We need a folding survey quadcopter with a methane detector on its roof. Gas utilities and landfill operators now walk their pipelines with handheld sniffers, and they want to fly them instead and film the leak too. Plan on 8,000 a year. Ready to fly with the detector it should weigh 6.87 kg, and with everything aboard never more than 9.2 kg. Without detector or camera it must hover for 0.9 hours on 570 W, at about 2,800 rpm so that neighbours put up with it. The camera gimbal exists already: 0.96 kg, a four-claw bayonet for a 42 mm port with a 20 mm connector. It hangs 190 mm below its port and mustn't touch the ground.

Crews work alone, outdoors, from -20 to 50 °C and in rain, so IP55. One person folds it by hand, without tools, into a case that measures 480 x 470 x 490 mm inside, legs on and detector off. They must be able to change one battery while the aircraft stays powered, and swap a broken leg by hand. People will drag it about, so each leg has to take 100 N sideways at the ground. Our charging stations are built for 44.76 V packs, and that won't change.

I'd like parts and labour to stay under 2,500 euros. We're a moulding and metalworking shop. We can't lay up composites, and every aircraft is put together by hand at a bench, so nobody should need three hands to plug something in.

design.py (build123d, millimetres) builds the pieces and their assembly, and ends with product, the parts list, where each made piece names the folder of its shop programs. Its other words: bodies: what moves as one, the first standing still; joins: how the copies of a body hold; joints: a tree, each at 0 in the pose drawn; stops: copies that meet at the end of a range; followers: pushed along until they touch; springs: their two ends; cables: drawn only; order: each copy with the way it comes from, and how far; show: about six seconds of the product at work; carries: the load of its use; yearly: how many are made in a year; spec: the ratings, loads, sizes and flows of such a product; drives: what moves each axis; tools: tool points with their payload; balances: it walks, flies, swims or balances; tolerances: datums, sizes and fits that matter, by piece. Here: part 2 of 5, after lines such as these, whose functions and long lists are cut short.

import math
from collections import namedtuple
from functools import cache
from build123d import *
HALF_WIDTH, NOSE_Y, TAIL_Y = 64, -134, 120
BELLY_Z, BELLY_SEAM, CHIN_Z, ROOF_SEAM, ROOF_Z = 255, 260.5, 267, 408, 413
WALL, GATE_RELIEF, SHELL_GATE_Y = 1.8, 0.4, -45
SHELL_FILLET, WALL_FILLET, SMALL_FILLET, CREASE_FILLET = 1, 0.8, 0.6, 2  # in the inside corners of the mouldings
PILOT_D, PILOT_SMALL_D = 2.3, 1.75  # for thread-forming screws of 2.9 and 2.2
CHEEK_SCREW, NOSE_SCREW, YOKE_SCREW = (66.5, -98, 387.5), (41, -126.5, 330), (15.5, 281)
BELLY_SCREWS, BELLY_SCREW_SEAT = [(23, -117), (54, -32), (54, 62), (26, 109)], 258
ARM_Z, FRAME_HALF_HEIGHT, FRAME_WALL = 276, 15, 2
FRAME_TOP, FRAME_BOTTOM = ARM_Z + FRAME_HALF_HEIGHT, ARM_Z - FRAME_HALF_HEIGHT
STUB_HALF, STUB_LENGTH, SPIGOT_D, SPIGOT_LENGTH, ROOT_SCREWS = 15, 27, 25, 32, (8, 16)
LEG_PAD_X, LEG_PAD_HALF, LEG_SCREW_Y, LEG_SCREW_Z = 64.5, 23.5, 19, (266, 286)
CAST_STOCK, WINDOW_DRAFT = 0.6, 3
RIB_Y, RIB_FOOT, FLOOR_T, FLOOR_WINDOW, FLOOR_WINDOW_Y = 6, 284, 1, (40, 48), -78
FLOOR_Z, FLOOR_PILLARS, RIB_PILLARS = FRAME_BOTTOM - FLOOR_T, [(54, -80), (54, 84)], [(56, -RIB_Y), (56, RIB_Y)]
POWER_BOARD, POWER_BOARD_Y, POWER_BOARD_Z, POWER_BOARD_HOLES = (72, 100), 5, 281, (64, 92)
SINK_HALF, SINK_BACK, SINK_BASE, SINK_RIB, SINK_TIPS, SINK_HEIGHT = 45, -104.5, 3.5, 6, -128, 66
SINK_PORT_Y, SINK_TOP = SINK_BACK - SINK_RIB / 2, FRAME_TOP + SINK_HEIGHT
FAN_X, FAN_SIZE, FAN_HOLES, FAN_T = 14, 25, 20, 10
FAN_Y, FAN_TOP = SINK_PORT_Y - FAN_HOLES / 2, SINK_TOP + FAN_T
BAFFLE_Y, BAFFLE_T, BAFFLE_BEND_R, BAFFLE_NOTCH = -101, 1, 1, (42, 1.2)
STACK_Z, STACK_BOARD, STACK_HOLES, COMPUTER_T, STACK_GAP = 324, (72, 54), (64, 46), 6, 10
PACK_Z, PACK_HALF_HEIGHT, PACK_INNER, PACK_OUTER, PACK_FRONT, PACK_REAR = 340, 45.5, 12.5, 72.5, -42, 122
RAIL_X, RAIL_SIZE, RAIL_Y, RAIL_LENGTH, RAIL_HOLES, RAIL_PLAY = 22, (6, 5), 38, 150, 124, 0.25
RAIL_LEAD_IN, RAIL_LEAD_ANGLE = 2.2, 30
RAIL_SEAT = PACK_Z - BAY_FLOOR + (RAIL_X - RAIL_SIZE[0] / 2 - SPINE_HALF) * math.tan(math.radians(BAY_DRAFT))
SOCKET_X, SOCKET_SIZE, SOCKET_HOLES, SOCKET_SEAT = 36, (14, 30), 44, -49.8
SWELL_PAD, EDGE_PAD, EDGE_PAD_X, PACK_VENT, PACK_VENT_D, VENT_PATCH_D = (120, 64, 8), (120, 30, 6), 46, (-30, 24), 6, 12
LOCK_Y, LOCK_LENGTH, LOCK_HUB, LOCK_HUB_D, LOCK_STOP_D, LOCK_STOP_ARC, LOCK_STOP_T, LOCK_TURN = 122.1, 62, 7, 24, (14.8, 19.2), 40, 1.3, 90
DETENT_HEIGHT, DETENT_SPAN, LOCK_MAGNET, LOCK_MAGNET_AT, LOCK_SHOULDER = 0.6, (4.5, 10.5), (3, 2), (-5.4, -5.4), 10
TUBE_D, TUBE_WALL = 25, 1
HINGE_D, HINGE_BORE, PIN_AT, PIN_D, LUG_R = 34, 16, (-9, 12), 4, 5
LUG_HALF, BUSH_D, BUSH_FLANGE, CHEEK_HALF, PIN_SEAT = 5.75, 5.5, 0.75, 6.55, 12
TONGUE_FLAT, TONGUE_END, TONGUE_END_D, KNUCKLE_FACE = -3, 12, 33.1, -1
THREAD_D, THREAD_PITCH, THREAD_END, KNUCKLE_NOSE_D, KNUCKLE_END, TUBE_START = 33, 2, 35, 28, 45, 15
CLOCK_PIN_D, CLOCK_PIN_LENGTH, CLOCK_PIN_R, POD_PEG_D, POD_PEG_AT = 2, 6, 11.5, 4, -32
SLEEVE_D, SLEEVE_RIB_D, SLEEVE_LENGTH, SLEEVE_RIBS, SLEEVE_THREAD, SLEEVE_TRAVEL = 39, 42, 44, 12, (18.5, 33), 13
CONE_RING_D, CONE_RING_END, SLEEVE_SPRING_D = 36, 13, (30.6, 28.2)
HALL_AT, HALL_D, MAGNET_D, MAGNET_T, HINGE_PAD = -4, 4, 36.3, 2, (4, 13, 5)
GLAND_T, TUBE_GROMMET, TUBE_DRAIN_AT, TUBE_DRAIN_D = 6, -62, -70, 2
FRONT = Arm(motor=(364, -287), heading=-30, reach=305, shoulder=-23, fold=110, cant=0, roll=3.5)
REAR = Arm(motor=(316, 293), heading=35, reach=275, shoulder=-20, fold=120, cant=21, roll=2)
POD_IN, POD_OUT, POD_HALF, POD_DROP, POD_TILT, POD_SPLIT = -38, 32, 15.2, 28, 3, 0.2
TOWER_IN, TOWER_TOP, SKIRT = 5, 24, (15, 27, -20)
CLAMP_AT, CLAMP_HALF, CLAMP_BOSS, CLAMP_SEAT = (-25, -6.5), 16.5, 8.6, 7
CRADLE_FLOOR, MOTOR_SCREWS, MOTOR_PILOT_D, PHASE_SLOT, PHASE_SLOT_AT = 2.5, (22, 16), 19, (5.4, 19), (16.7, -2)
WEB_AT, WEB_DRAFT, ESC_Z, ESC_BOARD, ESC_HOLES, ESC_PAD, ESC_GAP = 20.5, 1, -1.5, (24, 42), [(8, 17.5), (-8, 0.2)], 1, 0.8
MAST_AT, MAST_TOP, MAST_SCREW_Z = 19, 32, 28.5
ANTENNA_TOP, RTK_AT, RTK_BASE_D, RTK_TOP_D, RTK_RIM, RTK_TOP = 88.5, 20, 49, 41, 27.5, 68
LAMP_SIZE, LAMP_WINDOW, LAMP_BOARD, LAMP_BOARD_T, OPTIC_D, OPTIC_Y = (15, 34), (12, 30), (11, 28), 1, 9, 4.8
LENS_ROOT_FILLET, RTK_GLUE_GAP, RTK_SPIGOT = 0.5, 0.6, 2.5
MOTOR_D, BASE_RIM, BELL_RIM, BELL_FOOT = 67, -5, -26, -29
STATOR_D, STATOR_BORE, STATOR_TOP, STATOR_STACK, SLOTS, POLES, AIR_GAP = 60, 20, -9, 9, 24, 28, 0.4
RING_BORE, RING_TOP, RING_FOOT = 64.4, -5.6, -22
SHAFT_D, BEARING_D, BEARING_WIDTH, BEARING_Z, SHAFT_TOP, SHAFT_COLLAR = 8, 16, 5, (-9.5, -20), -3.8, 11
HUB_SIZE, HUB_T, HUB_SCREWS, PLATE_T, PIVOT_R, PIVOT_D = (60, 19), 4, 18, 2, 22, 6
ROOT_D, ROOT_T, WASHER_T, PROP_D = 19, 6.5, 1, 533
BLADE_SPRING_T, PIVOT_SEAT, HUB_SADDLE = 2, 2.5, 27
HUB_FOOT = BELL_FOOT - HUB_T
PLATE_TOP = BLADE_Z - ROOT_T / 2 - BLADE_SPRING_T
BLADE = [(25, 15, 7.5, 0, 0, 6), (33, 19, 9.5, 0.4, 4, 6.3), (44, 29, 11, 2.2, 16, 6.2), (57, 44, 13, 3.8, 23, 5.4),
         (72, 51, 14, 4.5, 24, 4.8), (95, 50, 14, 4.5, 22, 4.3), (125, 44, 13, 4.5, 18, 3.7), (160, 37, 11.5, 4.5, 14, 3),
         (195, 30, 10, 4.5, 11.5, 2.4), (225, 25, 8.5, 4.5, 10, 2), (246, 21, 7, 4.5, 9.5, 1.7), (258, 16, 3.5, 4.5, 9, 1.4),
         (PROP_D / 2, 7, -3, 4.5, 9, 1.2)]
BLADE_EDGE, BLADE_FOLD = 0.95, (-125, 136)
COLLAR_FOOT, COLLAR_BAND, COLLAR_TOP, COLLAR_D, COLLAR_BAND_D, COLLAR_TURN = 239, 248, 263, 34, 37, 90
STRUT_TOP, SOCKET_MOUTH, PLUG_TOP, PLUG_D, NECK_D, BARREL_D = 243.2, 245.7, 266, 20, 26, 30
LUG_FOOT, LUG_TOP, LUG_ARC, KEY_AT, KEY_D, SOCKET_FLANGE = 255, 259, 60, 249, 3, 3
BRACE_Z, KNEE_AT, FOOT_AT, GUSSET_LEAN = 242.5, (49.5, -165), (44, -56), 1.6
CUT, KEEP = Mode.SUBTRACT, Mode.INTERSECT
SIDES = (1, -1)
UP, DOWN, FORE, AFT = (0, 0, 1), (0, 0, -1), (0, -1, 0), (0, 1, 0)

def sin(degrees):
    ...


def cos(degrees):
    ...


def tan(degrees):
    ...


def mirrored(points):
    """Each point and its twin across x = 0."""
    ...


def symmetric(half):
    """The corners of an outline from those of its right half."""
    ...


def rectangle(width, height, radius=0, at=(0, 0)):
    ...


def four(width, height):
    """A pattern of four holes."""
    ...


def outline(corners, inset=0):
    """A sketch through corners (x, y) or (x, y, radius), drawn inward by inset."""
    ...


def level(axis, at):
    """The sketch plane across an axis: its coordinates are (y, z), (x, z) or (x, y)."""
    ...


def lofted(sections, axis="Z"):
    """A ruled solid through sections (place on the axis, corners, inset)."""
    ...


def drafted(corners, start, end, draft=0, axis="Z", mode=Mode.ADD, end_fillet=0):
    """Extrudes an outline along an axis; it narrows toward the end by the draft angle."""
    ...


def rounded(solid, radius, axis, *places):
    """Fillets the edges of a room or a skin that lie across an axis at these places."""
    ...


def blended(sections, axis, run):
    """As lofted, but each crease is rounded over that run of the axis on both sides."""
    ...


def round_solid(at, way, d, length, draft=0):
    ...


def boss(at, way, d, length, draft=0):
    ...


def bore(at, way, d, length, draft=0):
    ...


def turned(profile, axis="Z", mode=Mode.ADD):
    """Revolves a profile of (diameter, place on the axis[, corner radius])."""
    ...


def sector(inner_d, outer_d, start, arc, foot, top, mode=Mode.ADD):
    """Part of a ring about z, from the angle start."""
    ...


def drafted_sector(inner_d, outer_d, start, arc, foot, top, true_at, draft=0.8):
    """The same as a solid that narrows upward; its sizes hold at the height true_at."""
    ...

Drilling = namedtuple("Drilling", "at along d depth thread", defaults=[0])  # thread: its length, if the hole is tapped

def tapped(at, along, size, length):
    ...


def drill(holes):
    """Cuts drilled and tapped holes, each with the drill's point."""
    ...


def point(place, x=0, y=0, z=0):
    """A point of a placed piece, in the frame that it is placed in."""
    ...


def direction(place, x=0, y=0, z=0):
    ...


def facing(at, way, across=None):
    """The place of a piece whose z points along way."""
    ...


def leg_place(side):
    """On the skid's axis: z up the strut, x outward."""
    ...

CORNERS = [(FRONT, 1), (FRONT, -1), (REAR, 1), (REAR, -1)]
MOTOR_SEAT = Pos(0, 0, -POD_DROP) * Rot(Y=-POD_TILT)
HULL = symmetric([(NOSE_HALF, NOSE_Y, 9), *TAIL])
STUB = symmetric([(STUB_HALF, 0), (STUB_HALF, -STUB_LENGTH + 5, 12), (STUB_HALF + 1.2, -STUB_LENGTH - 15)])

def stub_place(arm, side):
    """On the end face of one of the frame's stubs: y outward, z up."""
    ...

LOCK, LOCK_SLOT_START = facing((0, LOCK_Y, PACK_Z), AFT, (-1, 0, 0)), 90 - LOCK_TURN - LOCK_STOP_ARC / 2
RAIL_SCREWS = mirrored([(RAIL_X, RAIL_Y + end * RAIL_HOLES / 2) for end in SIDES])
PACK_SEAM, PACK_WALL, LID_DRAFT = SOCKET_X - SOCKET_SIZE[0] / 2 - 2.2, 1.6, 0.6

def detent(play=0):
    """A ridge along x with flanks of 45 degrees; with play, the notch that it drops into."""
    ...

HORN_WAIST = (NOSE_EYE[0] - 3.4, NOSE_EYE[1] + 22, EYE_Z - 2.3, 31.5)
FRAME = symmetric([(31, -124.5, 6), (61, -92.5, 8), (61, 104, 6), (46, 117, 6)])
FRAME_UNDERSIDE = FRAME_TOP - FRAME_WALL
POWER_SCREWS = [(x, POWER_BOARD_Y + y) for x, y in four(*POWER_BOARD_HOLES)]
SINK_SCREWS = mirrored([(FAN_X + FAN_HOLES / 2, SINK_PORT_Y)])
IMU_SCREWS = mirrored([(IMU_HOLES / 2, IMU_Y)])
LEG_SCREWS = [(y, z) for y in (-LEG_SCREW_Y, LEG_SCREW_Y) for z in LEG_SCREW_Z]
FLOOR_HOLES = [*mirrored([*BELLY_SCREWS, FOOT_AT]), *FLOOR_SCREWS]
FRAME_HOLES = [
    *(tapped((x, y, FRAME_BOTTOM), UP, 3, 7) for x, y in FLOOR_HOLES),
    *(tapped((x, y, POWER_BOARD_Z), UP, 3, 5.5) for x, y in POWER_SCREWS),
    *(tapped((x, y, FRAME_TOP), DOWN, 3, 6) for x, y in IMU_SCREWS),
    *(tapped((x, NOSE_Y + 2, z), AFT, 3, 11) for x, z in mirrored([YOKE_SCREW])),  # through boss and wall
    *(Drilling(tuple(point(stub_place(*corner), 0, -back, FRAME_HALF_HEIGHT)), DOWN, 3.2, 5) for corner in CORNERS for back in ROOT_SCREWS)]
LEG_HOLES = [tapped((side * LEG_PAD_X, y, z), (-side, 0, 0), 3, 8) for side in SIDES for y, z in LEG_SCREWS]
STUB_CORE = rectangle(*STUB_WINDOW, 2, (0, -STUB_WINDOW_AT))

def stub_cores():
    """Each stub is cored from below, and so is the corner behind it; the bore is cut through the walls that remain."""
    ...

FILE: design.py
@cache
def frame_casting():
    with BuildPart() as frame:
        add(lofted([(FRAME_BOTTOM, FRAME, 0.35), (ARM_Z, FRAME), (FRAME_TOP, FRAME, 0.35)]))
        pads = rectangle(2 * (LEG_PAD_X + CAST_STOCK), 2 * LEG_PAD_HALF, 1)
        add(lofted([(FRAME_BOTTOM, pads, 0.3), (ARM_Z, pads), (FRAME_TOP, pads, 0.3)]))
        rounding = ((-15, 3.6), (-13.6, 1.4), (-11, 0.3), (0, 0), (11, 0.3), (13.6, 1.4), (15, 3.6))
        stub = lofted([(z, [(x - math.copysign(inset, x), y + CAST_STOCK - math.copysign(abs(z), y + 1) * tan(1.2), *r) for x, y, *r in STUB]) for z, inset in rounding])
        add([stub_place(*corner) * stub for corner in CORNERS])
        bulkhead = lofted([(-FRAME_HALF_HEIGHT, rectangle(40, 9, 0, (0, 4.5 - SPIGOT_LENGTH)), 0.8), (FRAME_HALF_HEIGHT, rectangle(40, 9, 0, (0, 4.5 - SPIGOT_LENGTH)))])
        add(lofted([(FRAME_BOTTOM, FRAME, 1.9), (FRAME_UNDERSIDE, FRAME, 2.6)]).cut(*(stub_place(REAR, side) * bulkhead for side in SIDES)), mode=CUT)
        drafted(rectangle(2 * LEG_PAD_X - 6, 2 * LEG_SCREW_Y - 9, 2), FRAME_BOTTOM, FRAME_UNDERSIDE, 1.4, mode=CUT)
        # pillars and bosses under the deck, tied to the wall
        for x, y in mirrored(BELLY_SCREWS + FLOOR_PILLARS):
            to_wall = (math.copysign(12, x), 0) if abs(x) > 50 else (0, math.copysign(12, y))
            plan = rectangle(7.4 + abs(to_wall[0]), 7.4 + abs(to_wall[1]), 3.4, (x + to_wall[0] / 2, y + to_wall[1] / 2))
            add(lofted([(FRAME_UNDERSIDE, plan), (FRAME_BOTTOM, plan, 0.6)]) & lofted([(FRAME_BOTTOM, FRAME, 1), (FRAME_TOP, FRAME, 1)]))
        for x, y in mirrored([FOOT_AT]):
            boss((x, y, FRAME_UNDERSIDE), DOWN, 7.4, FRAME_UNDERSIDE - FRAME_BOTTOM, 1.2)
            drafted(rectangle(16, 2.6, 0, (x + math.copysign(8, x), y)), FRAME_UNDERSIDE, FRAME_BOTTOM + 4, 1.2)
        # two ribs from leg pad to leg pad, which arch over the power board
        arch = symmetric([(POWER_BOARD[0] / 2 + 1, RIB_FOOT), (RIB_PILLARS[0][0] - 8, FRAME_BOTTOM + 1), (LEG_PAD_X, FRAME_BOTTOM + 1), (LEG_PAD_X, FRAME_TOP)])
        for x, y in RIB_PILLARS:
            plan = rectangle(2 * LEG_PAD_X - 3, 3.2, 0, (0, y))
            add(lofted([(FRAME_UNDERSIDE, plan), (FRAME_BOTTOM, plan, 0.55)]) & lofted([(y - 2, arch), (y + 2, arch)], "Y"))
        for x, y in mirrored(RIB_PILLARS):
            boss((x, y, FRAME_UNDERSIDE), DOWN, 7.4, FRAME_UNDERSIDE - FRAME_BOTTOM, 1.2)
        for x, y in POWER_SCREWS:
            boss((x, y, FRAME_UNDERSIDE), DOWN, 7, FRAME_UNDERSIDE - POWER_BOARD_Z, 2)
        for x, y in IMU_SCREWS:
            boss((x, y, FRAME_UNDERSIDE), DOWN, 7, 4, 2)
        for x, z in mirrored([YOKE_SCREW]):
            add(lofted([(height, rectangle(7.4 - 2 * (height - ARM_Z) * tan(2), 9, 0, (x, NOSE_Y + 6.5))) for height in (ARM_Z, z + 4.5)]))
        # ways for air and cables
        windows = [rectangle(36, 8, 3, (0, -116.5)), rectangle(64, 16, 4, (0, -90)), rectangle(18, 24, 5, (0, -31)), rectangle(18, 34, 5, (0, 77))]
        windows += [rectangle(16, 26, 4, (side * 30, -64)) for side in SIDES]
        for window in windows:
            drafted(window, FRAME_UNDERSIDE, FRAME_TOP, -WINDOW_DRAFT, mode=CUT)
        for x, y in (*RAIL_SCREWS, *SINK_SCREWS):
            bore((x, y, FRAME_UNDERSIDE), UP, 3.4, FRAME_WALL, -WINDOW_DRAFT)
        add(stub_cores(), mode=CUT)
    return frame.part


@cache
def make_centre_frame():
    with BuildPart() as frame:
        add(frame_casting())
        for corner in CORNERS:
            with Locations(stub_place(*corner)):
                drafted(rectangle(34, 34), 0, 2, 0, "Y", CUT)
                bore((0, 0, 0), FORE, SPIGOT_D, SPIGOT_LENGTH + 2)
                bore((0, 0, 0), FORE, SPIGOT_D + 1, 0.6, 45)
        for side in SIDES:
            drafted(rectangle(2 * LEG_PAD_HALF + 2, 34, 0, (0, ARM_Z)), side * LEG_PAD_X, side * (LEG_PAD_X + 2), 0, "X", CUT)
        drill([*LEG_HOLES, *FRAME_HOLES])
    return frame.part


def make_floor_plate():
    """Closes the frame to a box and ties the leg pads together; the belly's leads pass through its window."""
    with BuildPart() as plate:
        extrude(outline(FRAME, 0.4), FLOOR_T, dir=UP)
        drafted(rectangle(*FLOOR_WINDOW, 6, (0, FLOOR_WINDOW_Y)), 0, FLOOR_T, mode=CUT)
        with Locations(*FLOOR_HOLES):
            Hole(1.7)
    return plate.part


def make_stub_cover():
    """Closes a stub from below; its saddle lies on the arm root's spigot."""
    with BuildPart() as cover:
        add(lofted([(-FRAME_HALF_HEIGHT, STUB_CORE, 0.15), (4 - FRAME_HALF_HEIGHT, STUB_CORE, 0.3)]))
        bore((0, 0, 0), FORE, SPIGOT_D, SPIGOT_LENGTH)
        for back in ROOT_SCREWS:
            bore((0, -back, -FRAME_HALF_HEIGHT), UP, 3.2, 4)
    return cover.part


STACK_SCREWS = [(x, STACK_Z + z) for x, z in four(*STACK_HOLES)]
FAN_SCREWS = mirrored([(FAN_X + end * FAN_HOLES / 2, SINK_PORT_Y) for end in SIDES])
SINK_HOLES = [
    *(tapped((x, y, FRAME_TOP), UP, 3, 7) for x, y in SINK_SCREWS),
    *(tapped((x, y, SINK_TOP), DOWN, 2.5, 6) for x, y in FAN_SCREWS),
    *(tapped((x, SINK_BACK - SINK_RIB, z), AFT, 3, 7) for x, _, z in mirrored([NOSE_SCREW])),
    *(tapped((x, SINK_BACK, z), FORE, 2.5, 4.5) for x, z in STACK_SCREWS)]


def sink_section():
    """The extruded section: a base with thick ribs for the screws, and fins toward the nose."""
    with BuildSketch() as section:
        with Locations((0, SINK_BACK - SINK_BASE / 2)):
            Rectangle(2 * SINK_HALF, SINK_BASE)
        with Locations(*FAN_SCREWS):
            Rectangle(SINK_RIB, SINK_RIB)
        with Locations(*mirrored([(NOSE_SCREW[0], SINK_PORT_Y)])):
            Rectangle(2 * (SINK_HALF - NOSE_SCREW[0]), SINK_RIB)
        with Locations(*mirrored([(x, (SINK_BACK + SINK_TIPS) / 2) for x in (4, 10.7, 17.3, 24)])):
            Rectangle(1.4, SINK_BACK - SINK_TIPS)
    return section.sketch


def make_heat_sink():
    with BuildPart() as sink:
        extrude(level("Z", FRAME_TOP) * sink_section(), SINK_HEIGHT)
        drill(SINK_HOLES)
    return sink.part


BAFFLE_BEND_Y, BAFFLE_BEND_Z = BAFFLE_Y - BAFFLE_BEND_R, FAN_TOP + BAFFLE_T + BAFFLE_BEND_R


def baffle_floor():
    """In (x, y): lies on the fans, and follows the inside of the nose."""
    with BuildSketch() as floor:
        add(outline(HULL, 2.4))
        with Locations((0, BAFFLE_BEND_Y)):
            Rectangle(2 * HALF_WIDTH, 60, align=(Align.CENTER, Align.MAX), mode=KEEP)
        with Locations(*mirrored([(FAN_X, FAN_Y)])):
            Circle(FAN_SIZE / 2 - 1, mode=CUT)
        with Locations(*FAN_SCREWS):
            Circle(1.4, mode=CUT)
    return floor.sketch


def baffle_wall():
    """In (x, z): reaches into the horns and up to the roof's gasket; the nose's flexes lie in its notch."""
    x, _, z, d = HORN_WAIST
    with BuildSketch() as wall:
        with Locations((0, BAFFLE_BEND_Z)):
            Rectangle(baffle_floor().bounding_box().size.X, ROOF_SEAM - BAFFLE_BEND_Z, align=(Align.CENTER, Align.MIN))
        with Locations(*mirrored([(x, z)])):
            Circle(d / 2 - 2.3)
        with Locations((0, ROOF_SEAM)):
            Rectangle(*BAFFLE_NOTCH, align=(Align.CENTER, Align.MAX), mode=CUT)
    return wall.sketch


def make_fan_baffle():
    """Parts the room over the fans from the rest of the hull, so that they draw through the roof's inlets only."""
    with BuildPart() as baffle:
        extrude(level("Z", FAN_TOP) * baffle_floor(), BAFFLE_T, dir=UP)
        bend = level("Y", BAFFLE_BEND_Y) * outline(rectangle(baffle_floor().bounding_box().size.X, BAFFLE_T, 0, (0, FAN_TOP + BAFFLE_T / 2)))
        revolve(bend, Axis((0, BAFFLE_BEND_Y, BAFFLE_BEND_Z), (1, 0, 0)), 90)
        extrude(level("Y", BAFFLE_Y) * baffle_wall(), BAFFLE_T, dir=AFT)
    return baffle.part


RAIL_TAPS = [tapped((0, end * RAIL_HOLES / 2, 0), UP, 3, RAIL_SIZE[1] + 1) for end in SIDES]


def make_battery_rail():
    with BuildPart() as rail:
        drafted(rectangle(*RAIL_SIZE, 0.5, (0, RAIL_SIZE[1] / 2)), -RAIL_LENGTH / 2, RAIL_LENGTH / 2, 0, "Y")
        # the rear end is pointed, and lifts and centres a pack that is pushed along the bay's floor
        section, run = rectangle(RAIL_SIZE[0], 2 * RAIL_SIZE[1]), (RAIL_LEAD_IN + 1) / tan(RAIL_LEAD_ANGLE)
        add(lofted([(-RAIL_LENGTH, section, -1), (RAIL_LENGTH / 2 - run, section, -1), (RAIL_LENGTH / 2, section, RAIL_LEAD_IN)], "Y"), mode=KEEP)
        drill(RAIL_TAPS)
    return rail.part


def make_battery_lock():
    # A T across the packs' rear faces: turned either way from its middle place, it frees one pack and holds the other.
    # The shell's stop runs in its arc groove, and a spring drops its notches onto two ridges in all three places
    with BuildPart() as lock:
        drafted(rectangle(LOCK_LENGTH, 15, 6), 0, 3, 2)
        drafted(rectangle(15, LOCK_LENGTH / 2, 6, (0, -LOCK_LENGTH / 4)), 0, 3, 2)
        boss((0, 0, 0), UP, LOCK_HUB_D, 3, 2)
        boss((0, 0, 3), UP, 12.6, LOCK_HUB - 3, 2)
        with PolarLocations(0, 3, 180, 270):  # a grip on each arm, which also stiffens it over the groove
            drafted(rectangle(23, 3, 1.4, (18.5, 0)), 3, 10, 2)
            drafted(rectangle(8, 2.6, 0, (8.5, 0)), 3, LOCK_HUB - 0.4, 2)
        bore((0, 0, 0), UP, PIVOT_D + 0.3, LOCK_HUB, 0.5)
        sector(LOCK_STOP_D[0] - 0.6, LOCK_STOP_D[1] + 0.6, LOCK_SLOT_START, 2 * LOCK_TURN + LOCK_STOP_ARC, 0, LOCK_STOP_T + 0.3, CUT)
        with PolarLocations(0, 360 // LOCK_TURN):
            add(detent(0.1), mode=CUT)
        bore((*LOCK_MAGNET_AT, 0), UP, LOCK_MAGNET[0] + 0.1, LOCK_MAGNET[1] + 0.1)
    return lock.part


# ================================================================ packs, about their middle height
GROOVE_WIDTH, GROOVE_FLOOR = RAIL_SIZE[0] + 2 * RAIL_PLAY, RAIL_SEAT - RAIL_SIZE[1] - 0.13
PACK_BROW, PACK_FACE = (PACK_OUTER - 7, PACK_FRONT + 8.5), (PACK_OUTER, PACK_FRONT + 27)
VENT_SINK = 0.4
VENT = facing((PACK_INNER + VENT_SINK, *PACK_VENT), (-1, 0, 0))
GAUGE_SIZE = (10, 46)
GAUGE_PLACE = Plane((Vector(PACK_BROW) + Vector(PACK_FACE)) / 2, x_dir=Vector(PACK_FACE) - Vector(PACK_BROW), z_dir=(Vector(PACK_FACE) - Vector(PACK_BROW)).cross(Vector(UP))).location


def pack_section(front=PACK_FRONT, rear=PACK_REAR, half=PACK_HALF_HEIGHT):
    return rectangle(rear - front, 2 * half, 3.5, ((front + rear) / 2, 0))


def pack_sections(inset=0):
    brow, face = pack_section(PACK_BROW[1], PACK_REAR - 0.4, PACK_HALF_HEIGHT - 0.45), pack_section(PACK_FACE[1], PACK_REAR - 8, PACK_HALF_HEIGHT - 9.5)
    return [(PACK_SEAM, pack_section(), inset), (PACK_OUTER - 18.5 - inset / 3, pack_section(), inset + 0.3),
            (PACK_BROW[0] - inset / 2, brow, inset), (PACK_OUTER - inset, face, inset / 3)]


def pack_room():
    return rounded(blended(pack_sections(PACK_WALL), "X", WALL_FILLET), CREASE_FILLET, "X", PACK_OUTER - PACK_WALL)


def plug_notch():
    return lofted([(x, rectangle(8, SOCKET_SIZE[1] + 4.6, 0, (PACK_FRONT, 0))) for x in (PACK_SEAM, 2 * SOCKET_X - PACK_SEAM)], "X")


@cache
def make_pack_case():
    with BuildPart() as case:
        add(lofted(pack_sections(), "X"))
        add(pack_room(), mode=CUT)
        add(plug_notch(), mode=CUT)
        drafted(rectangle(2, 6, 0.5, (GAUGE_PLACE.position.Y, 0)), PACK_OUTER - 8, PACK_OUTER, 0, "X", CUT)
    return case.part


def rail_grooves():
    """Each flares at the front to find its rail."""
    grooves = []
    for end in SIDES:
        section = [(RAIL_X + x, end * z, radius) for x, z, radius in symmetric([(GROOVE_WIDTH / 2, GROOVE_FLOOR, WALL_FILLET), (GROOVE_WIDTH / 2 + 0.5, 80, 0)])]
        grooves.append(lofted([(y, section, -flare) for y, flare in ((-200, 0.6), (PACK_FRONT - 0.3, 0.6), (PACK_FRONT + 1.5, 0), (200, 0))], "Y"))
    return grooves


@cache
def make_pack_lid():
    # Carries the cells; its grooves run on the rails of the bay
    room = pack_section(PACK_FRONT + PACK_WALL, PACK_REAR - PACK_WALL, GROOVE_FLOOR - 1.4)
    with BuildPart() as lid:
        drafted(pack_section(), PACK_SEAM, PACK_INNER, LID_DRAFT, "X")
        drafted(room, PACK_SEAM, PACK_INNER + PACK_WALL, LID_DRAFT, "X", CUT, WALL_FILLET)
        add(rail_grooves(), mode=CUT)
        with Locations(VENT):  # the relief vent, and the recess for its patch
            bore((0, 0, 0), UP, VENT_PATCH_D + 1, VENT_SINK)
            bore((0, 0, 0), DOWN, PACK_VENT_D, PACK_WALL)
        for end in SIDES:
            coring = rectangle(PACK_REAR - PACK_FRONT - 8, 2.2, 1, ((PACK_FRONT + PACK_REAR) / 2, end * (GROOVE_FLOOR + 1.2)))
            drafted(coring, PACK_INNER, RAIL_X - GROOVE_WIDTH / 2 - PACK_WALL, 2, "X", CUT, SMALL_FILLET)
            # tongues that locate the case for welding
            inside = PACK_HALF_HEIGHT - PACK_WALL - 0.7
            drafted(rectangle(PACK_REAR - PACK_FRONT - 10, 1.2, 0, ((PACK_FRONT + PACK_REAR) / 2, end * inside)), PACK_SEAM, PACK_SEAM + 2, 5, "X")
            for y in (PACK_FRONT + PACK_WALL + 0.7, PACK_REAR - PACK_WALL - 0.7):
                drafted(rectangle(1.2, 2.4, 0, (y, end * (inside - 2.6))), PACK_SEAM, PACK_SEAM + 2, 5, "X")
    return lid.part


def foam_pad(length, width, thickness):
    with BuildPart() as pad:
        extrude(outline(rectangle(length, width, 3)), thickness, dir=UP)
    return pad.part


def make_swell_pad():
    # Soft open-cell foam on the outer cell's face; it gives as the stack swells by a tenth. Drawn at its free thickness
    return foam_pad(*SWELL_PAD)


def make_cell_edge_pad():
    # Firm foam over and under the stack, which carries its weight to the case. Drawn at its free thickness
    return foam_pad(*EDGE_PAD)


# ================================================================ arm hinge, along x with the pin along z
def slot_floor(arm):
    """The floor of the root's slot, on which the knuckle's lug comes to rest when folded."""
    return PIN_AT[0] - LUG_R * tan(arm.fold / 2)


def root_profile(arm):
    """Outside, from the spigot's end to the tongue's tip; the spigot has 0.04 of play in the frame."""
    end, d = arm.shoulder - SPIGOT_LENGTH, SPIGOT_D - 0.04
    return [(d - 1.2, end), (d, end + 0.6), (d, arm.shoulder), (HINGE_D - 1.2, arm.shoulder), (HINGE_D, arm.shoulder + 0.6),
            (HINGE_D, 0), (TONGUE_END_D, TONGUE_END - 0.5), (TONGUE_END_D - 1, TONGUE_END)]


def root_bore(arm):
    end = arm.shoulder - SPIGOT_LENGTH
    return [(HINGE_BORE + 1.2, TONGUE_END), (HINGE_BORE, TONGUE_END - 0.6), (HINGE_BORE, end + 0.6), (HINGE_BORE + 1.2, end)]


def root_holes(arm):
    """The spigot is tapped for the left and the right cant; the Hall switch sits across from the pin."""
    radial = [Vector(0, sin(cant), cos(cant)) * end for cant in sorted({arm.cant, -arm.cant}) for end in SIDES]
    taps = [tapped(Vector(arm.shoulder - back, 0, 0) + way * (SPIGOT_D / 2), -way, 3, 5.5) for back in ROOT_SCREWS for way in radial]
    return [*taps, Drilling((HALL_AT, -HINGE_D / 2, 0), AFT, HALL_D + 0.1, 11)]


CHEEK_END, CORNER_R, TIP_CHAMFER, SPOT_D = PIN_AT[0] + LUG_R, 3, 2.6, 8
ROOT_GAP = [(TONGUE_END + 2, TONGUE_FLAT - TIP_CHAMFER - 2), (TONGUE_END - TIP_CHAMFER, TONGUE_FLAT), (CHEEK_END, TONGUE_FLAT, CORNER_R),
            (CHEEK_END, PIN_AT[1] + LUG_R, LUG_R), (PIN_AT[0] - 1, PIN_AT[1] + LUG_R), (PIN_AT[0] - 1, HINGE_D), (TONGUE_END + 2, HINGE_D)]


def arm_root(arm):
    with BuildPart() as root:
        turned([*root_profile(arm), *root_bore(arm)], "X")
        drafted(ROOT_GAP, -HINGE_D, HINGE_D, mode=CUT)
        drafted(rectangle(HINGE_D, 2 * CHEEK_HALF, 0, (HINGE_D / 2, 0)), slot_floor(arm), 0, 0, "X", CUT)
        for end in SIDES:
            bore((*PIN_AT, end * PIN_SEAT), (0, 0, end), SPOT_D, 6)
        bore((*PIN_AT, -PIN_SEAT), UP, PIN_D, 2 * PIN_SEAT)
        drill(root_holes(arm))
    return root.part


def make_front_root():
    return arm_root(FRONT)


def make_rear_root():
    return arm_root(REAR)


KNUCKLE_START, KNUCKLE_STEP = PIN_AT[0] - LUG_R, TONGUE_END + 0.4
KNUCKLE_OUTSIDE = [(HINGE_D, KNUCKLE_START), (HINGE_D, 0), (TONGUE_END_D, TONGUE_END - 0.5), (THREAD_D, TONGUE_END), (THREAD_D, THREAD_END - 1.3),
                   (THREAD_D - 2.6, THREAD_END), (KNUCKLE_NOSE_D, THREAD_END), (KNUCKLE_NOSE_D, KNUCKLE_END - 0.4), (KNUCKLE_NOSE_D - 0.8, KNUCKLE_END)]
KNUCKLE_BORE = [(TUBE_D + 1, KNUCKLE_END), (TUBE_D + 0.2, KNUCKLE_END - 0.4), (TUBE_D + 0.2, TUBE_START), (HINGE_BORE, TUBE_START), (HINGE_BORE, KNUCKLE_START)]
KNUCKLE_SIDE = [(KNUCKLE_STEP, -HINGE_D), (KNUCKLE_STEP, TONGUE_FLAT, CORNER_R), (KNUCKLE_FACE, TONGUE_FLAT), (KNUCKLE_FACE, PIN_AT[1] - LUG_R),
                (KNUCKLE_START, PIN_AT[1] - LUG_R, LUG_R), (KNUCKLE_START, PIN_AT[1] + LUG_R + 0.1, LUG_R), (KNUCKLE_FACE, PIN_AT[1] + LUG_R + 0.1)]


CLOCK_PIN_HOLE = Drilling((KNUCKLE_STEP, -CLOCK_PIN_R, 0), (1, 0, 0), CLOCK_PIN_D, TUBE_START - KNUCKLE_STEP + 1)


def make_knuckle():
    """Bonded to the tube, which its pin clocks. Its flat closes on the root's tongue, and its thread (M33x2) takes the sleeve."""
    with BuildPart() as knuckle:
        turned([*KNUCKLE_OUTSIDE, *KNUCKLE_BORE], "X")
        away = [(KNUCKLE_FACE, HINGE_D), (KNUCKLE_START - 5, HINGE_D), (KNUCKLE_START - 5, -HINGE_D)]
        drafted([*KNUCKLE_SIDE, *away], -HINGE_D, HINGE_D, mode=CUT)
        for end in SIDES:
            drafted(rectangle(40, 20, 0, (0, end * (LUG_HALF + 10))), KNUCKLE_START - 1, KNUCKLE_FACE, 0, "X", CUT)
        bore((*PIN_AT, -LUG_HALF), UP, BUSH_D, 2 * LUG_HALF)
        drill([CLOCK_PIN_HOLE])
    return knuckle.part


def tube_length(arm):
    return arm.reach - TUBE_START


def make_arm_tube(arm):
    # Back along x from the pod. The hole for the cradle's peg and a notch for the knuckle's pin, left or right, set the rotor's roll
    length, inside, turn = tube_length(arm), TUBE_D - 2 * TUBE_WALL, arm.cant + arm.roll
    with BuildPart() as tube:
        turned([(TUBE_D, 0), (TUBE_D, -length), (inside, -length), (inside, 0)], "X")
        bore((POD_PEG_AT, 0, 0), DOWN, POD_PEG_D + 0.1, TUBE_D)
        bore((TUBE_DRAIN_AT, 0, 0), DOWN, TUBE_DRAIN_D, TUBE_D)  # drains the tube on the hinge's side of its grommet
        with Locations(Rot(X=turn), Rot(X=180 - turn)):
            drafted(rectangle(8, CLOCK_PIN_D + 0.1, 1, (-length, 0)), 0, -TUBE_D, 0, "Y", CUT)
    return tube.part


PIN_SHANK, PIN_GROOVE_D, CLIP_T = PIN_D - 0.04, 3.2, 0.6
PIN_GROOVE = (-2 * PIN_SEAT - 0.05, -2 * PIN_SEAT - 0.1 - CLIP_T)

PIN_BLANK = [(0, 2.6), (4.6, 2.6), (6.8, 1.4), (6.8, 0), (PIN_SHANK, 0), (PIN_SHANK, -26), (PIN_SHANK - 0.8, -26.4), (0, -26.4)]


def make_hinge_pin():
    with BuildPart() as pin:
        turned(PIN_BLANK)
        turned([(PIN_GROOVE_D, PIN_GROOVE[0]), (PIN_D + 1, PIN_GROOVE[0]), (PIN_D + 1, PIN_GROOVE[1]), (PIN_GROOVE_D, PIN_GROOVE[1])], mode=CUT)  # DIN 6799, 3.2
    return pin.part


SLEEVE_LIP = SLEEVE_LENGTH - 4
SLEEVE_CORE_D, SLEEVE_RELIEF_D = THREAD_D - 1.1 * THREAD_PITCH, THREAD_D + 0.4
CONE_MOUTH_D = HINGE_D - (HINGE_D - TONGUE_END_D) * MAGNET_T / (TONGUE_END - 0.5)
CONE_RING_BORE = [(CONE_MOUTH_D + 0.6, MAGNET_T), (CONE_MOUTH_D - (HINGE_D - TONGUE_END_D) * 0.5 / (TONGUE_END - 0.5), MAGNET_T + 0.5), (TONGUE_END_D, TONGUE_END - 0.5), (TONGUE_END_D, CONE_RING_END)]


def make_cone_ring():
    # Knurled, and moulded into the sleeve. It wedges tongue and knuckle together, and grows as they do, whatever heat and damp do to the nylon
    with BuildPart() as ring:
        turned([*CONE_RING_BORE, (CONE_RING_D, CONE_RING_END), (CONE_RING_D, MAGNET_T)])
    return ring.part


@cache
def sleeve_moulding():
    with BuildPart() as sleeve:
        outside = [(KNUCKLE_NOSE_D + 0.4, SLEEVE_LENGTH), (32.5, SLEEVE_LENGTH), (SLEEVE_D - 0.8, SLEEVE_LENGTH - 6, 4), (SLEEVE_D, 0)]
        inside = [(CONE_RING_D, 0), (CONE_RING_D, CONE_RING_END), (TONGUE_END_D, CONE_RING_END), (SLEEVE_CORE_D - 0.2, SLEEVE_THREAD[0] - 1), (SLEEVE_CORE_D - 0.8, SLEEVE_LIP),
                  (KNUCKLE_NOSE_D + 0.5, SLEEVE_LIP)]
        turned([*outside, *inside])
        with PolarLocations(0, SLEEVE_RIBS):
            crest = SLEEVE_RIB_D / 2
            add(lofted([(z, [(18.3, -half - 0.8), (r, -half, 0.5), (r, half, 0.5), (18.3, half + 0.8)])
                        for z, r, half in ((0, crest, 2.4), (SLEEVE_LENGTH - 11, crest - 0.4, 2), (SLEEVE_LENGTH - 7.5, crest - 2.3, 1.6))]))
        bore((0, 0, 0), UP, MAGNET_D + 0.15, MAGNET_T, 0.5)  # a ring magnet, so that the switch sees it at any angle
    return sleeve.part


def make_lock_sleeve():
    """M33x2 inside drives the cone ring home. A wave spring under the lip keeps 100 N on the thread, whose friction of 0.6 N m stops the sleeve from walking back."""
    start, end = SLEEVE_THREAD
    with BuildPart() as sleeve:
        add(sleeve_moulding())
        turned([(0, CONE_RING_END), (TONGUE_END_D, CONE_RING_END), (TONGUE_END_D, start - 1.2), (THREAD_D, start - 1.1), (THREAD_D, end), (SLEEVE_RELIEF_D, end), (SLEEVE_RELIEF_D, SLEEVE_LIP), (0, SLEEVE_LIP)], mode=CUT)
    return sleeve.part


# ================================================================ pod, about the tube's end
CLAMP_SCREWS = [(x, side * CLAMP_HALF) for x in CLAMP_AT for side in SIDES]
TOWER = [(TOWER_IN, -POD_HALF, 3), (POD_OUT - 4, -POD_HALF, 3), (POD_OUT, -POD_HALF + 5, 2), (POD_OUT, POD_HALF - 5, 2), (POD_OUT - 4, POD_HALF, 3), (TOWER_IN, POD_HALF, 3)]
MAST = [(7, -14.2, 4), (27, -14.2, 4), (31, -9.5, 4), (31, 9.5, 4), (27, 14.2, 4), (7, 14.2, 4)]  # the foot of the antenna cover
COVER_WALL, MAST_DRAFT = 1.3, 5.3


def under_pod_seam(gap):
    """All that lies under the seam between cap and cradle, which steps down toward the lamp."""
    start, end, foot = SKIRT
    side = [(-90, gap), (start + gap, gap), (end + gap, foot + gap), (90, foot + gap), (90, -90), (-90, -90)]
    return lofted([(-60, side), (60, side)], "Y")


def clamp_boss(x, y):
    return rectangle(CLAMP_BOSS, 11, 3.6, (x, y - math.copysign(1.5, y)))


def cap_rooms():
    mast = [(max(x, MAST[0][0] + 1.2), *rest) for x, *rest in MAST]
    shoulder, ceiling = TOWER_TOP - WALL, MAST_TOP - WALL
    tower, plan = ([(x, y, radius + more) for x, y, radius in corners] for corners, more in ((TOWER, 1.5), (mast, 0.6)))
    return [rounded(lofted([(SKIRT[2] - 1, tower, 1.5), (shoulder, tower, 2.5)]), WALL_FILLET, "Z", shoulder),
            rounded(lofted([(shoulder, plan, 2.9), (ceiling, plan, 3.6)]), WALL_FILLET, "Z", ceiling),
            round_solid((POD_IN - 1, 0, 0), (1, 0, 0), TUBE_D, 1 - POD_IN), round_solid((0, 0, 0), (1, 0, 0), TUBE_D - 2, TOWER_IN + 5)]


def mast(top, grown=0):
    # The spigot on the pod that takes an antenna cover or an RTK base
    return lofted([(z, MAST, COVER_WALL + 0.03 + (z - TOWER_TOP) * tan(MAST_DRAFT) - grown) for z in (TOWER_TOP, top)])


@cache
def make_pod_cap():
    with BuildPart() as cap:
        hood = [(-POD_HALF + 0.15, 0), (POD_HALF - 0.15, 0), (POD_HALF - 0.4, POD_HALF, 11), (-POD_HALF + 0.4, POD_HALF, 11)]
        drafted(hood, POD_IN, TOWER_IN + 4, 0, "X")
        drafted(rectangle(60, 40, 0, (POD_IN + 30, 0)), 0, POD_HALF, 1, mode=KEEP)
        add(lofted([(SKIRT[2] - 1, TOWER, -0.2), (TOWER_TOP, TOWER, 0.75)]))
        drafted(rectangle(41, 19, 2.5, (POD_IN + 24, 0)), 10, POD_HALF + 1.4, 3)
        drafted(rectangle(28, 13, 1.5, (POD_IN + 21, 0)), POD_HALF + 1.4, POD_HALF - 0.6, 5, mode=CUT)
        add(mast(MAST_TOP))
        for x, y in CLAMP_SCREWS:
            drafted(clamp_boss(x, y), 0, CLAMP_SEAT, 1)
            drafted(rectangle(CLAMP_BOSS - 0.3, 6, 0.3, (x, y - math.copysign(3, y))), CLAMP_SEAT, CLAMP_SEAT + 5, 1)
            drafted(rectangle(5.9, 10, 2.9, (x, y + math.copysign(2, y))), CLAMP_SEAT, POD_HALF + 2, -1, mode=CUT)
            bore((x, y, 0), UP, 3.4, CLAMP_SEAT, 0.6)
        add([*cap_rooms(), under_pod_seam(POD_SPLIT)], mode=CUT)
        drafted(rectangle(*LAMP_WINDOW, 2), POD_OUT - 3, POD_OUT + 1, 0, "X", CUT)
        bore((MAST_AT + 2, 0, MAST_TOP), DOWN, 5, WALL)
        drafted(rectangle(4, 5, 0.5, (12.4, 0)), MAST_TOP - 1, MAST_SCREW_Z - 2.5, 1)
        bore((MAST[0][0], 0, MAST_SCREW_Z), (1, 0, 0), PILOT_SMALL_D, 6.7)
    return cap.part


WEB_FACE = Pos(WEB_AT, 0, ESC_Z) * Rot(Y=WEB_DRAFT) * facing((0, 0, 0), (-1, 0, 0), FORE)  # z toward the tube, y up
CRADLE_HOLES = [
    *(tapped((x, y, -POD_SPLIT), DOWN, 3, 7) for x, y in CLAMP_SCREWS),
    *(tapped(point(WEB_FACE, x, y), direction(WEB_FACE, z=-1), 2, 4.5) for x, y in ESC_HOLES),
    *(Drilling(tuple(point(MOTOR_SEAT, x, y)), tuple(direction(MOTOR_SEAT, z=1)), 3.4, CRADLE_FLOOR + 1) for x, y in four(*MOTOR_SCREWS)),
    Drilling((-21.5, 0, -25.2), (1, 0, 0), 2, 5.5), Drilling((POD_OUT, 0, -22.8), (-1, 0, 0), 2, 3.5)]  # the last two drain the wells


def above_motor(height):
    return MOTOR_SEAT * Solid.make_box(160, 160, 90, Plane((-80, -80, height)))


def cradle_plan(inner):
    return [(inner, -POD_HALF, 3), *TOWER[1:5], (inner, POD_HALF, 3)]


@cache
def cradle_casting():
    with BuildPart() as cradle:
        saddle = [(-POD_HALF + 0.15, 0), (POD_HALF - 0.15, 0), (POD_HALF - 0.4, -POD_HALF, 13), (-POD_HALF + 0.4, -POD_HALF, 13)]
        drafted(saddle, POD_IN, -20, 0, "X")
        drafted(rectangle(60, 40, 0, (POD_IN + 30, 0)), 0, -POD_HALF, 1.5, mode=KEEP)
        add(lofted([(0, cradle_plan(-28)), (-14, cradle_plan(-27.6), 0.25), (-26, cradle_plan(-19.5), 0.47), (-POD_DROP - 3, cradle_plan(-19.4), 0.56)]))
        for x, y in CLAMP_SCREWS:
            plan = clamp_boss(x, y)
            add(lofted([(0, plan), (-11, plan, 0.35), (-13, plan, 1.8)]))
        add(above_motor(0), mode=KEEP)
        # wells on both sides of the rib that bears the tube's end
        inboard = [(0, rectangle(18, 25.4, 2, (-16, 0))), (-14, rectangle(17.4, 24.8, 2, (-16, 0))), (-27, rectangle(9.6, 24.3, 2, (-12.4, 0))), (-31, rectangle(9.4, 24.1, 2, (-12.4, 0)))]
        outboard = [(0, cradle_plan(-5.5), 2.1), (-31, cradle_plan(-5.5), 2.75)]
        add([lofted(well) & above_motor(CRADLE_FLOOR) for well in (inboard, outboard)], mode=CUT)
        bore((POD_IN - 1, 0, 0), (1, 0, 0), TUBE_D, 1 - POD_IN)
        boss((POD_PEG_AT, 0, -TUBE_D / 2 - 0.5), UP, POD_PEG_D, TUBE_WALL + 0.4, 2)  # clocks the pod on its tube
        add(lofted([(-POD_DROP - 3, rectangle(2, 14, 0, (POD_OUT - 0.5, 0))), (SKIRT[2] - 2.2, rectangle(2, 12, 0, (POD_OUT - 0.1, 0)))]), mode=CUT)  # the recess under the lamp
        # the web that carries and cools the speed controller; under the seam it runs from wall to wall
        wide, narrow = (lofted([(z, rectangle(3.6, width, 0, (WEB_AT + 1.8, 0)), (z - ESC_Z) * tan(WEB_DRAFT)) for z in (2 - POD_DROP, ESC_Z + ESC_BOARD[1] / 2)])
                        for width in (2 * POD_HALF - 3.4, 22.4))
        add(wide)
        add(under_pod_seam(-POD_SPLIT), mode=KEEP)
        add(narrow)
        with Locations(MOTOR_SEAT):
            bore((0, 0, 0), UP, MOTOR_PILOT_D + 0.5, 1.1, 10)
        drafted(rectangle(*PHASE_SLOT, 2.6, PHASE_SLOT_AT), -POD_DROP, 4 - POD_DROP, -2, mode=CUT)
    return cradle.part


def make_pod_cradle():
    with BuildPart() as cradle:
        add(cradle_casting())
        drill(CRADLE_HOLES)
    return cradle.part


def make_pod_seal():
    # A bead of foamed silicone on the cradle's rim, drawn as the cap squeezes it
    with BuildPart() as seal:
        add(under_pod_seam(POD_SPLIT))
        add(under_pod_seam(-POD_SPLIT), mode=CUT)
        add(lofted([(z, cradle_plan(POD_IN), 0.5) for z in (-POD_DROP, 1)]), mode=KEEP)
        add(lofted([(z, cradle_plan(POD_PEG_AT), 1.6) for z in (-POD_DROP, 1)]), mode=CUT)
        bore((POD_IN, 0, 0), (1, 0, 0), TUBE_D, -POD_IN)
    return seal.part


def make_lamp_lens():
    """Looks along z; its skirt stands in the pod's window and carries the lamp board."""
    with BuildPart() as lens:
        face = rectangle(*LAMP_SIZE, 3)
        add(lofted([(0, face), (1.6, face, 0.02), (2.6, face, 1)]))
        with Locations((0, OPTIC_Y), (0, -OPTIC_Y)):
            turned([(0, 2), (OPTIC_D, 2), (OPTIC_D, 2.6), (OPTIC_D / 3, 3.2, 6), (0, 3.2)])
        drafted(rectangle(LAMP_WINDOW[0] - 0.1, LAMP_WINDOW[1] - 0.1, 2), 0, -2.5, 1)
        fillet(lens.faces().filter_by(Plane.XY).group_by(Axis.Z)[1][0].inner_wires()[0].edges(), LENS_ROOT_FILLET)
        drafted(rectangle(LAMP_WINDOW[0] - 2.7, LAMP_WINDOW[1] - 4, 1), -2.5, 1.1, 2, mode=CUT, end_fillet=SMALL_FILLET)
    return lens.part


def antenna_skin(inset=0):
    tip = [(9.5, -11, 3), (24.5, -11, 3), (26.8, -8, 2), (26.8, 8, 2), (24.5, 11, 3), (9.5, 11, 3)]
    crown = [(ANTENNA_TOP - inset, tip, inset)] if inset else [(ANTENNA_TOP - 1, tip), (ANTENNA_TOP, tip, 0.9)]
    return lofted([(TOWER_TOP, MAST, inset), (TOWER_TOP + 14, MAST, inset + 14 * tan(MAST_DRAFT)), *crown])


ANTENNA_SCREW_SEAT, ANTENNA_FOOT = 6.6, TOWER_TOP + GATE_RELIEF


def make_antenna_cover():
    with BuildPart() as cover:
        add(antenna_skin())
        add(lofted([(TOWER_TOP, rectangle(4, 12, 0.8, (ANTENNA_SCREW_SEAT + 2, 0))), (MAST_TOP, rectangle(4, 11, 0.8, (ANTENNA_SCREW_SEAT + 2, 0))),
                    (MAST_TOP + 8, rectangle(2, 9, 0.8, (9.6, 0)))]))
        add(rounded(antenna_skin(COVER_WALL), SMALL_FILLET, "Z", ANTENNA_TOP - COVER_WALL), mode=CUT)
        bore((ANTENNA_SCREW_SEAT, 0, MAST_SCREW_Z), (1, 0, 0), 2.4, 3)
        split(bisect_by=level("Z", ANTENNA_FOOT))
    return cover.part


def make_rtk_base():
    with BuildPart() as base:
        turned([(0, TOWER_TOP), (RTK_BASE_D - 5, TOWER_TOP), (RTK_BASE_D, TOWER_TOP + 2.4), (RTK_BASE_D, RTK_RIM), (RTK_BASE_D - 3.2, RTK_RIM, SMALL_FILLET),
                (RTK_BASE_D - 3.7, RTK_RIM + RTK_SPIGOT), (RTK_BASE_D - 6, RTK_RIM + RTK_SPIGOT), (RTK_BASE_D - 6.6, TOWER_TOP + WALL, WALL_FILLET), (0, TOWER_TOP + WALL)])
        with Locations((-RTK_AT, 0)):
            add(mast(TOWER_TOP + 6, 1.5))
            fillet(base.faces().filter_by(Plane.XY).group_by(Axis.Z)[1][0].inner_wires()[0].edges(), WALL_FILLET)
            add(mast(TOWER_TOP + 6, 0.05), mode=CUT)
    return base.part


RTK_CAP_FOOT = RTK_RIM + RTK_GLUE_GAP


def make_rtk_cap():
    """Its ribs stand on the base's spigot, and leave a seam all round for the glue, in which the gate's scar lies."""
    seat, wall = RTK_RIM + RTK_SPIGOT, RTK_BASE_D / 2 - 1.6
    with BuildPart() as cap:
        turned([(RTK_BASE_D, RTK_RIM), (RTK_TOP_D, RTK_TOP, 2.5), (0, RTK_TOP), (0, RTK_TOP - 1.5), (RTK_TOP_D - 2.7, RTK_TOP - 1.5, 1), (RTK_BASE_D - 3.1, RTK_RIM)])
        split(bisect_by=level("Z", RTK_CAP_FOOT))
        with PolarLocations(0, 4, 45):
            add(lofted([(seat, rectangle(2, 1, 0, (wall - 0.5, 0))), (seat + 17, rectangle(1, 1.4, 0, (wall - 1.2, 0)))]))
    return cap.part


# ================================================================ motor, under the base's top face
BASE_HOLES = [tapped((x, y, 0), DOWN, 3, 7) for x, y in four(*MOTOR_SCREWS)]
BASE_FOOT, LAND_D, BASE_PLATE = BEARING_Z[1], 13.6, 2.2
SEAT_D = BEARING_D - 0.01
BASE_BORE = [(BEARING_D + 0.8, 1), (SEAT_D, 0.6), (SEAT_D, BEARING_Z[0]), (LAND_D + 0.6, BEARING_Z[0]), (LAND_D + 0.6, BASE_FOOT + BEARING_WIDTH),
             (SEAT_D, BASE_FOOT + BEARING_WIDTH), (SEAT_D, BASE_FOOT + 0.3), (BEARING_D + 0.6, BASE_FOOT)]
STATOR_SEAT = [(STATOR_BORE - 0.84, BASE_FOOT), (STATOR_BORE - 0.04, BASE_FOOT + 0.4), (STATOR_BORE - 0.04, STATOR_TOP)]


@cache
def base_casting():
    with BuildPart() as base:
        turned([(BEARING_D - 0.8, 1), (MOTOR_PILOT_D - 0.2, 1), (MOTOR_PILOT_D, 0), (MOTOR_D - 2.5, 0), (MOTOR_D - 0.2, -1.2), (MOTOR_D, BASE_RIM + 2.5), (MOTOR_D, BASE_RIM), (MOTOR_D - 3.4, BASE_RIM),
                (MOTOR_D - 3.8, -BASE_PLATE, 0.8), (23.4, -BASE_PLATE, 0.8), (22.8, STATOR_TOP - CAST_STOCK), (STATOR_BORE + 1.4, STATOR_TOP - CAST_STOCK),
                (STATOR_BORE + 0.8, BASE_FOOT), (BEARING_D - 0.8, BASE_FOOT), (BEARING_D - 1.3, BASE_FOOT + BEARING_WIDTH - CAST_STOCK),
                (LAND_D, BASE_FOOT + BEARING_WIDTH - CAST_STOCK), (LAND_D - 0.3, BEARING_Z[0] + CAST_STOCK), (BEARING_D - 1.5, BEARING_Z[0] + CAST_STOCK)])
        for x, y in four(*MOTOR_SCREWS):
            boss((x, y, -1), DOWN, 6.6, 5, 2)
        for start in (42, 74, 106):
            for turn in (0, 180):
                add(drafted_sector(42 + 6 * (start != 74), 59, start + turn + 3, 26, -BASE_PLATE, 0, 0, WINDOW_DRAFT), mode=CUT)
        drafted(rectangle(*PHASE_SLOT, 2.6, PHASE_SLOT_AT), 0, -BASE_PLATE, WINDOW_DRAFT, mode=CUT)
    return base.part


def make_motor_base():
    """Seats two 688 bearings (16 K7) and the stator."""
    with BuildPart() as base:
        add(base_casting())
        turned([(0, 1), *BASE_BORE, *STATOR_SEAT, (24, STATOR_TOP), (24, BASE_FOOT - 1), (0, BASE_FOOT - 1)], mode=CUT)
        drill(BASE_HOLES)
    return base.part


RING_OUTSIDE = [(MOTOR_D - 0.6, RING_FOOT), (MOTOR_D, RING_FOOT + 0.3), (MOTOR_D, RING_TOP - 0.3), (MOTOR_D - 0.6, RING_TOP)]
RING_INSIDE = [(RING_BORE + 0.6, RING_TOP), (RING_BORE, RING_TOP - 0.3), (RING_BORE, RING_FOOT + 0.3), (RING_BORE + 0.6, RING_FOOT)]


def make_rotor_ring():
    with BuildPart() as ring:
        turned([*RING_OUTSIDE, *RING_INSIDE])
    return ring.part


BELL_HOLES = [tapped((side * HUB_SCREWS / 2, 0, BELL_FOOT), UP, 3, 7) for side in SIDES]
BELL_LIP, BELL_NOSE_D, BELL_WEB, BELL_VANES = RING_FOOT + 2.7, 10.4, -23.4, (17, 30, 43)
BELL_SPIGOT = [(RING_BORE - 0.86, BELL_LIP), (RING_BORE - 0.06, BELL_LIP - 0.4), (RING_BORE - 0.06, RING_FOOT)]


@cache
def bell_casting():
    """Hub, six spokes, the rim that the ring is bonded on, and slanted vanes under it that pump air."""
    with BuildPart() as bell:
        turned([(SHAFT_D - 1.2, BASE_FOOT + CAST_STOCK), (BELL_NOSE_D, BASE_FOOT + CAST_STOCK), (BELL_NOSE_D + 0.6, BELL_WEB, 0.6), (25.2, BELL_WEB),
                (24.6, BELL_FOOT), (SHAFT_D - 1.8, BELL_FOOT)])
        turned([(RING_BORE - 3.4, BELL_LIP), (RING_BORE + 0.8, BELL_LIP), (RING_BORE + 1, RING_FOOT + CAST_STOCK), (MOTOR_D, RING_FOOT + CAST_STOCK), (MOTOR_D, BELL_WEB),
                (RING_BORE - 3.8, BELL_WEB)])
        with PolarLocations(0, 6):
            drafted([(11, -3), (MOTOR_D / 2 - 0.4, -3.6), (MOTOR_D / 2 - 0.4, 3.6), (11, 3)], BELL_WEB, BELL_RIM, 4)
        inner, outer = RING_BORE / 2 - 1.7, MOTOR_D / 2 - 0.3
        for angle in BELL_VANES:
            with PolarLocations(0, 6, angle):
                drafted([(inner, -2.4), (outer, 0), (outer - 0.1, 2.4), (inner, 0)], BELL_WEB, BELL_RIM, 4)
    return bell.part


def make_motor_bell():
    with BuildPart() as bell:
        add(bell_casting())
        turned([*BELL_SPIGOT, (MOTOR_D + 1, RING_FOOT), (MOTOR_D + 1, BELL_LIP)], mode=CUT)
        turned([(0, BASE_FOOT + 1), (BELL_NOSE_D + 2, BASE_FOOT + 1), (BELL_NOSE_D + 2, BASE_FOOT), (SHAFT_D, BASE_FOOT), (SHAFT_D, BELL_FOOT), (0, BELL_FOOT)], mode=CUT)
        drill(BELL_HOLES)
    return bell.part


def make_balance_putty():
    # Each finished rotor is spun on a balancing machine and brought under 1 g mm with putty inside the bell's rim; its place and size vary
    with BuildPart() as putty:
        turned([(RING_BORE - 6, BELL_WEB), (RING_BORE - 3.8, BELL_WEB), (RING_BORE - 3.6, (BELL_WEB + BELL_LIP) / 2), (RING_BORE - 6, (BELL_WEB + BELL_LIP) / 2)])
        sector(STATOR_BORE, MOTOR_D, 20, 20, BELL_RIM, BELL_LIP, KEEP)
    return putty.part


SHAFT_FOOT, JOURNAL_D, SHAFT_PRESS_D = PLATE_TOP + 1.9, SHAFT_D - 0.02, SHAFT_D + 0.04
SHAFT_UPPER = [(SHAFT_D - 0.8, SHAFT_TOP), (JOURNAL_D, SHAFT_TOP - 0.4), (JOURNAL_D, BASE_FOOT), (SHAFT_PRESS_D, BASE_FOOT - 0.8), (SHAFT_PRESS_D, BELL_FOOT),
               (SHAFT_COLLAR - 0.04, BELL_FOOT), (SHAFT_COLLAR - 0.04, HUB_FOOT + 0.5)]
SHAFT_LOWER = [(SHAFT_COLLAR - 1, HUB_FOOT), (SHAFT_D, HUB_FOOT), (SHAFT_D, SHAFT_FOOT + 0.5), (SHAFT_D - 1, SHAFT_FOOT)]
SHAFT_HOLE = tapped((0, 0, SHAFT_TOP), DOWN, 3, 6.5)


def make_rotor_shaft():
    """Pressed into the bell; its collar centres the propeller hub. The washer screwed on its end squeezes a wave washer, which preloads both bearings."""
    with BuildPart() as shaft:
        turned([(0, SHAFT_TOP), *SHAFT_UPPER, *SHAFT_LOWER, (0, SHAFT_FOOT)])
        drill([SHAFT_HOLE])
    return shaft.part


HUB_OUTLINE, HUB_HEIGHT = rectangle(*HUB_SIZE, 9), HUB_T + PIVOT_SEAT
HUB_HOLES = [*(Drilling((side * HUB_SCREWS / 2, 0, 0), UP, 3.2, HUB_T + 0.5) for side in SIDES),
             *(tapped((side * PIVOT_R, 0, PIVOT_SEAT), UP, 4, HUB_T + 1) for side in SIDES)]


def make_propeller_hub():
    """Each pivot's shoulder stands in an H7 seat, so that its thread only holds it in; the bell's foot lies in the saddle between them."""
    with BuildPart() as hub:
        extrude(outline(HUB_OUTLINE), HUB_HEIGHT, dir=UP)
        drafted(rectangle(HUB_SADDLE, HUB_SIZE[1]), HUB_T, HUB_HEIGHT, mode=CUT)
        Hole(SHAFT_COLLAR / 2)
        for side in SIDES:
            bore((side * PIVOT_R, 0, 0), UP, PIVOT_D, PIVOT_SEAT)
        drill(HUB_HOLES)
    return hub.part


PLATE_OUTLINE = rectangle(2 * PIVOT_R + 15, 15, 7.4)
PLATE_PIVOTS = [Drilling((side * PIVOT_R, 0, PLATE_T), DOWN, PIVOT_D, PLATE_T + 1.5) for side in SIDES]


def plate_blank():
    with BuildPart() as blank:
        extrude(outline(PLATE_OUTLINE), PLATE_T, dir=UP)
        with Locations(*mirrored([(HUB_SCREWS / 2, 0)])):
            Hole(3.1)
        with Locations(*mirrored([(PIVOT_R, 0)])):
            Hole(PIVOT_D / 2 - 0.3)
    return blank.part


def make_hub_plate():
    """Ties the pivots' heads together in reamed holes, and so takes half of each blade's pull; the hub's screws pass through it, so that a propeller comes off whole."""
    with BuildPart() as plate:
        add(plate_blank())
        drill(PLATE_PIVOTS)
    return plate.part


def airfoil(radius, chord, lead, height, pitch, thickness):
    """A cambered section of a blade that turns anticlockwise, with a narrow land at each edge."""
    faces = []
    for side in SIDES:
        points = []
        for s in (0, 0.04, 0.12, 0.3, 0.5, 0.75, 1):
            swell = 2.6 * math.sqrt(s) * (1 - s) * (thickness - BLADE_EDGE)
            camber = 0.16 * chord * s * (1 - s) * min(pitch / 9, 1)
            points.append((radius - PIVOT_R, lead - s * chord * cos(pitch), height - s * chord * sin(pitch) + camber + side * (swell + BLADE_EDGE) / 2))
        faces.append(Edge.make_spline(points, parameters=[0, 0.06, 0.14, 0.31, 0.5, 0.75, 1]))
    back, belly = faces
    return Wire([back, Edge.make_line(back @ 1, belly @ 1), belly, Edge.make_line(belly @ 0, back @ 0)])


@cache
def make_blade_ccw():
    """Blades are paired by their moment about the rotor's axis, and the heavier tip is trimmed until the propeller is within 2 g mm."""
    with BuildPart() as blade:
        add(Solid.make_loft([airfoil(*station) for station in BLADE]))
        turned([(0, -ROOT_T / 2), (ROOT_D - 0.2, -ROOT_T / 2), (ROOT_D, -ROOT_T / 2 + 0.2), (ROOT_D, ROOT_T / 2 - 0.2), (ROOT_D - 0.2, ROOT_T / 2), (0, ROOT_T / 2)])
        Hole(PIVOT_D / 2 + 0.05)
    return blade.part


def make_blade_cw():
    with BuildPart() as blade:
        add(mirror(make_blade_ccw(), Plane.XZ, mode=Mode.PRIVATE))
    return blade.part


# ================================================================ legs, with z up the strut
ON_LEG = leg_place(1).inverse()
SOCKET_FLANGE_HOLES = [Drilling(tuple(point(ON_LEG, LEG_PAD_X + SOCKET_FLANGE, y, z)), tuple(direction(ON_LEG, x=-1)), 3.4, SOCKET_FLANGE + 1) for y, z in LEG_SCREWS]
BARREL_FOOT, SOCKET_FLOOR = COLLAR_TOP + 0.2, PLUG_TOP + 7.5
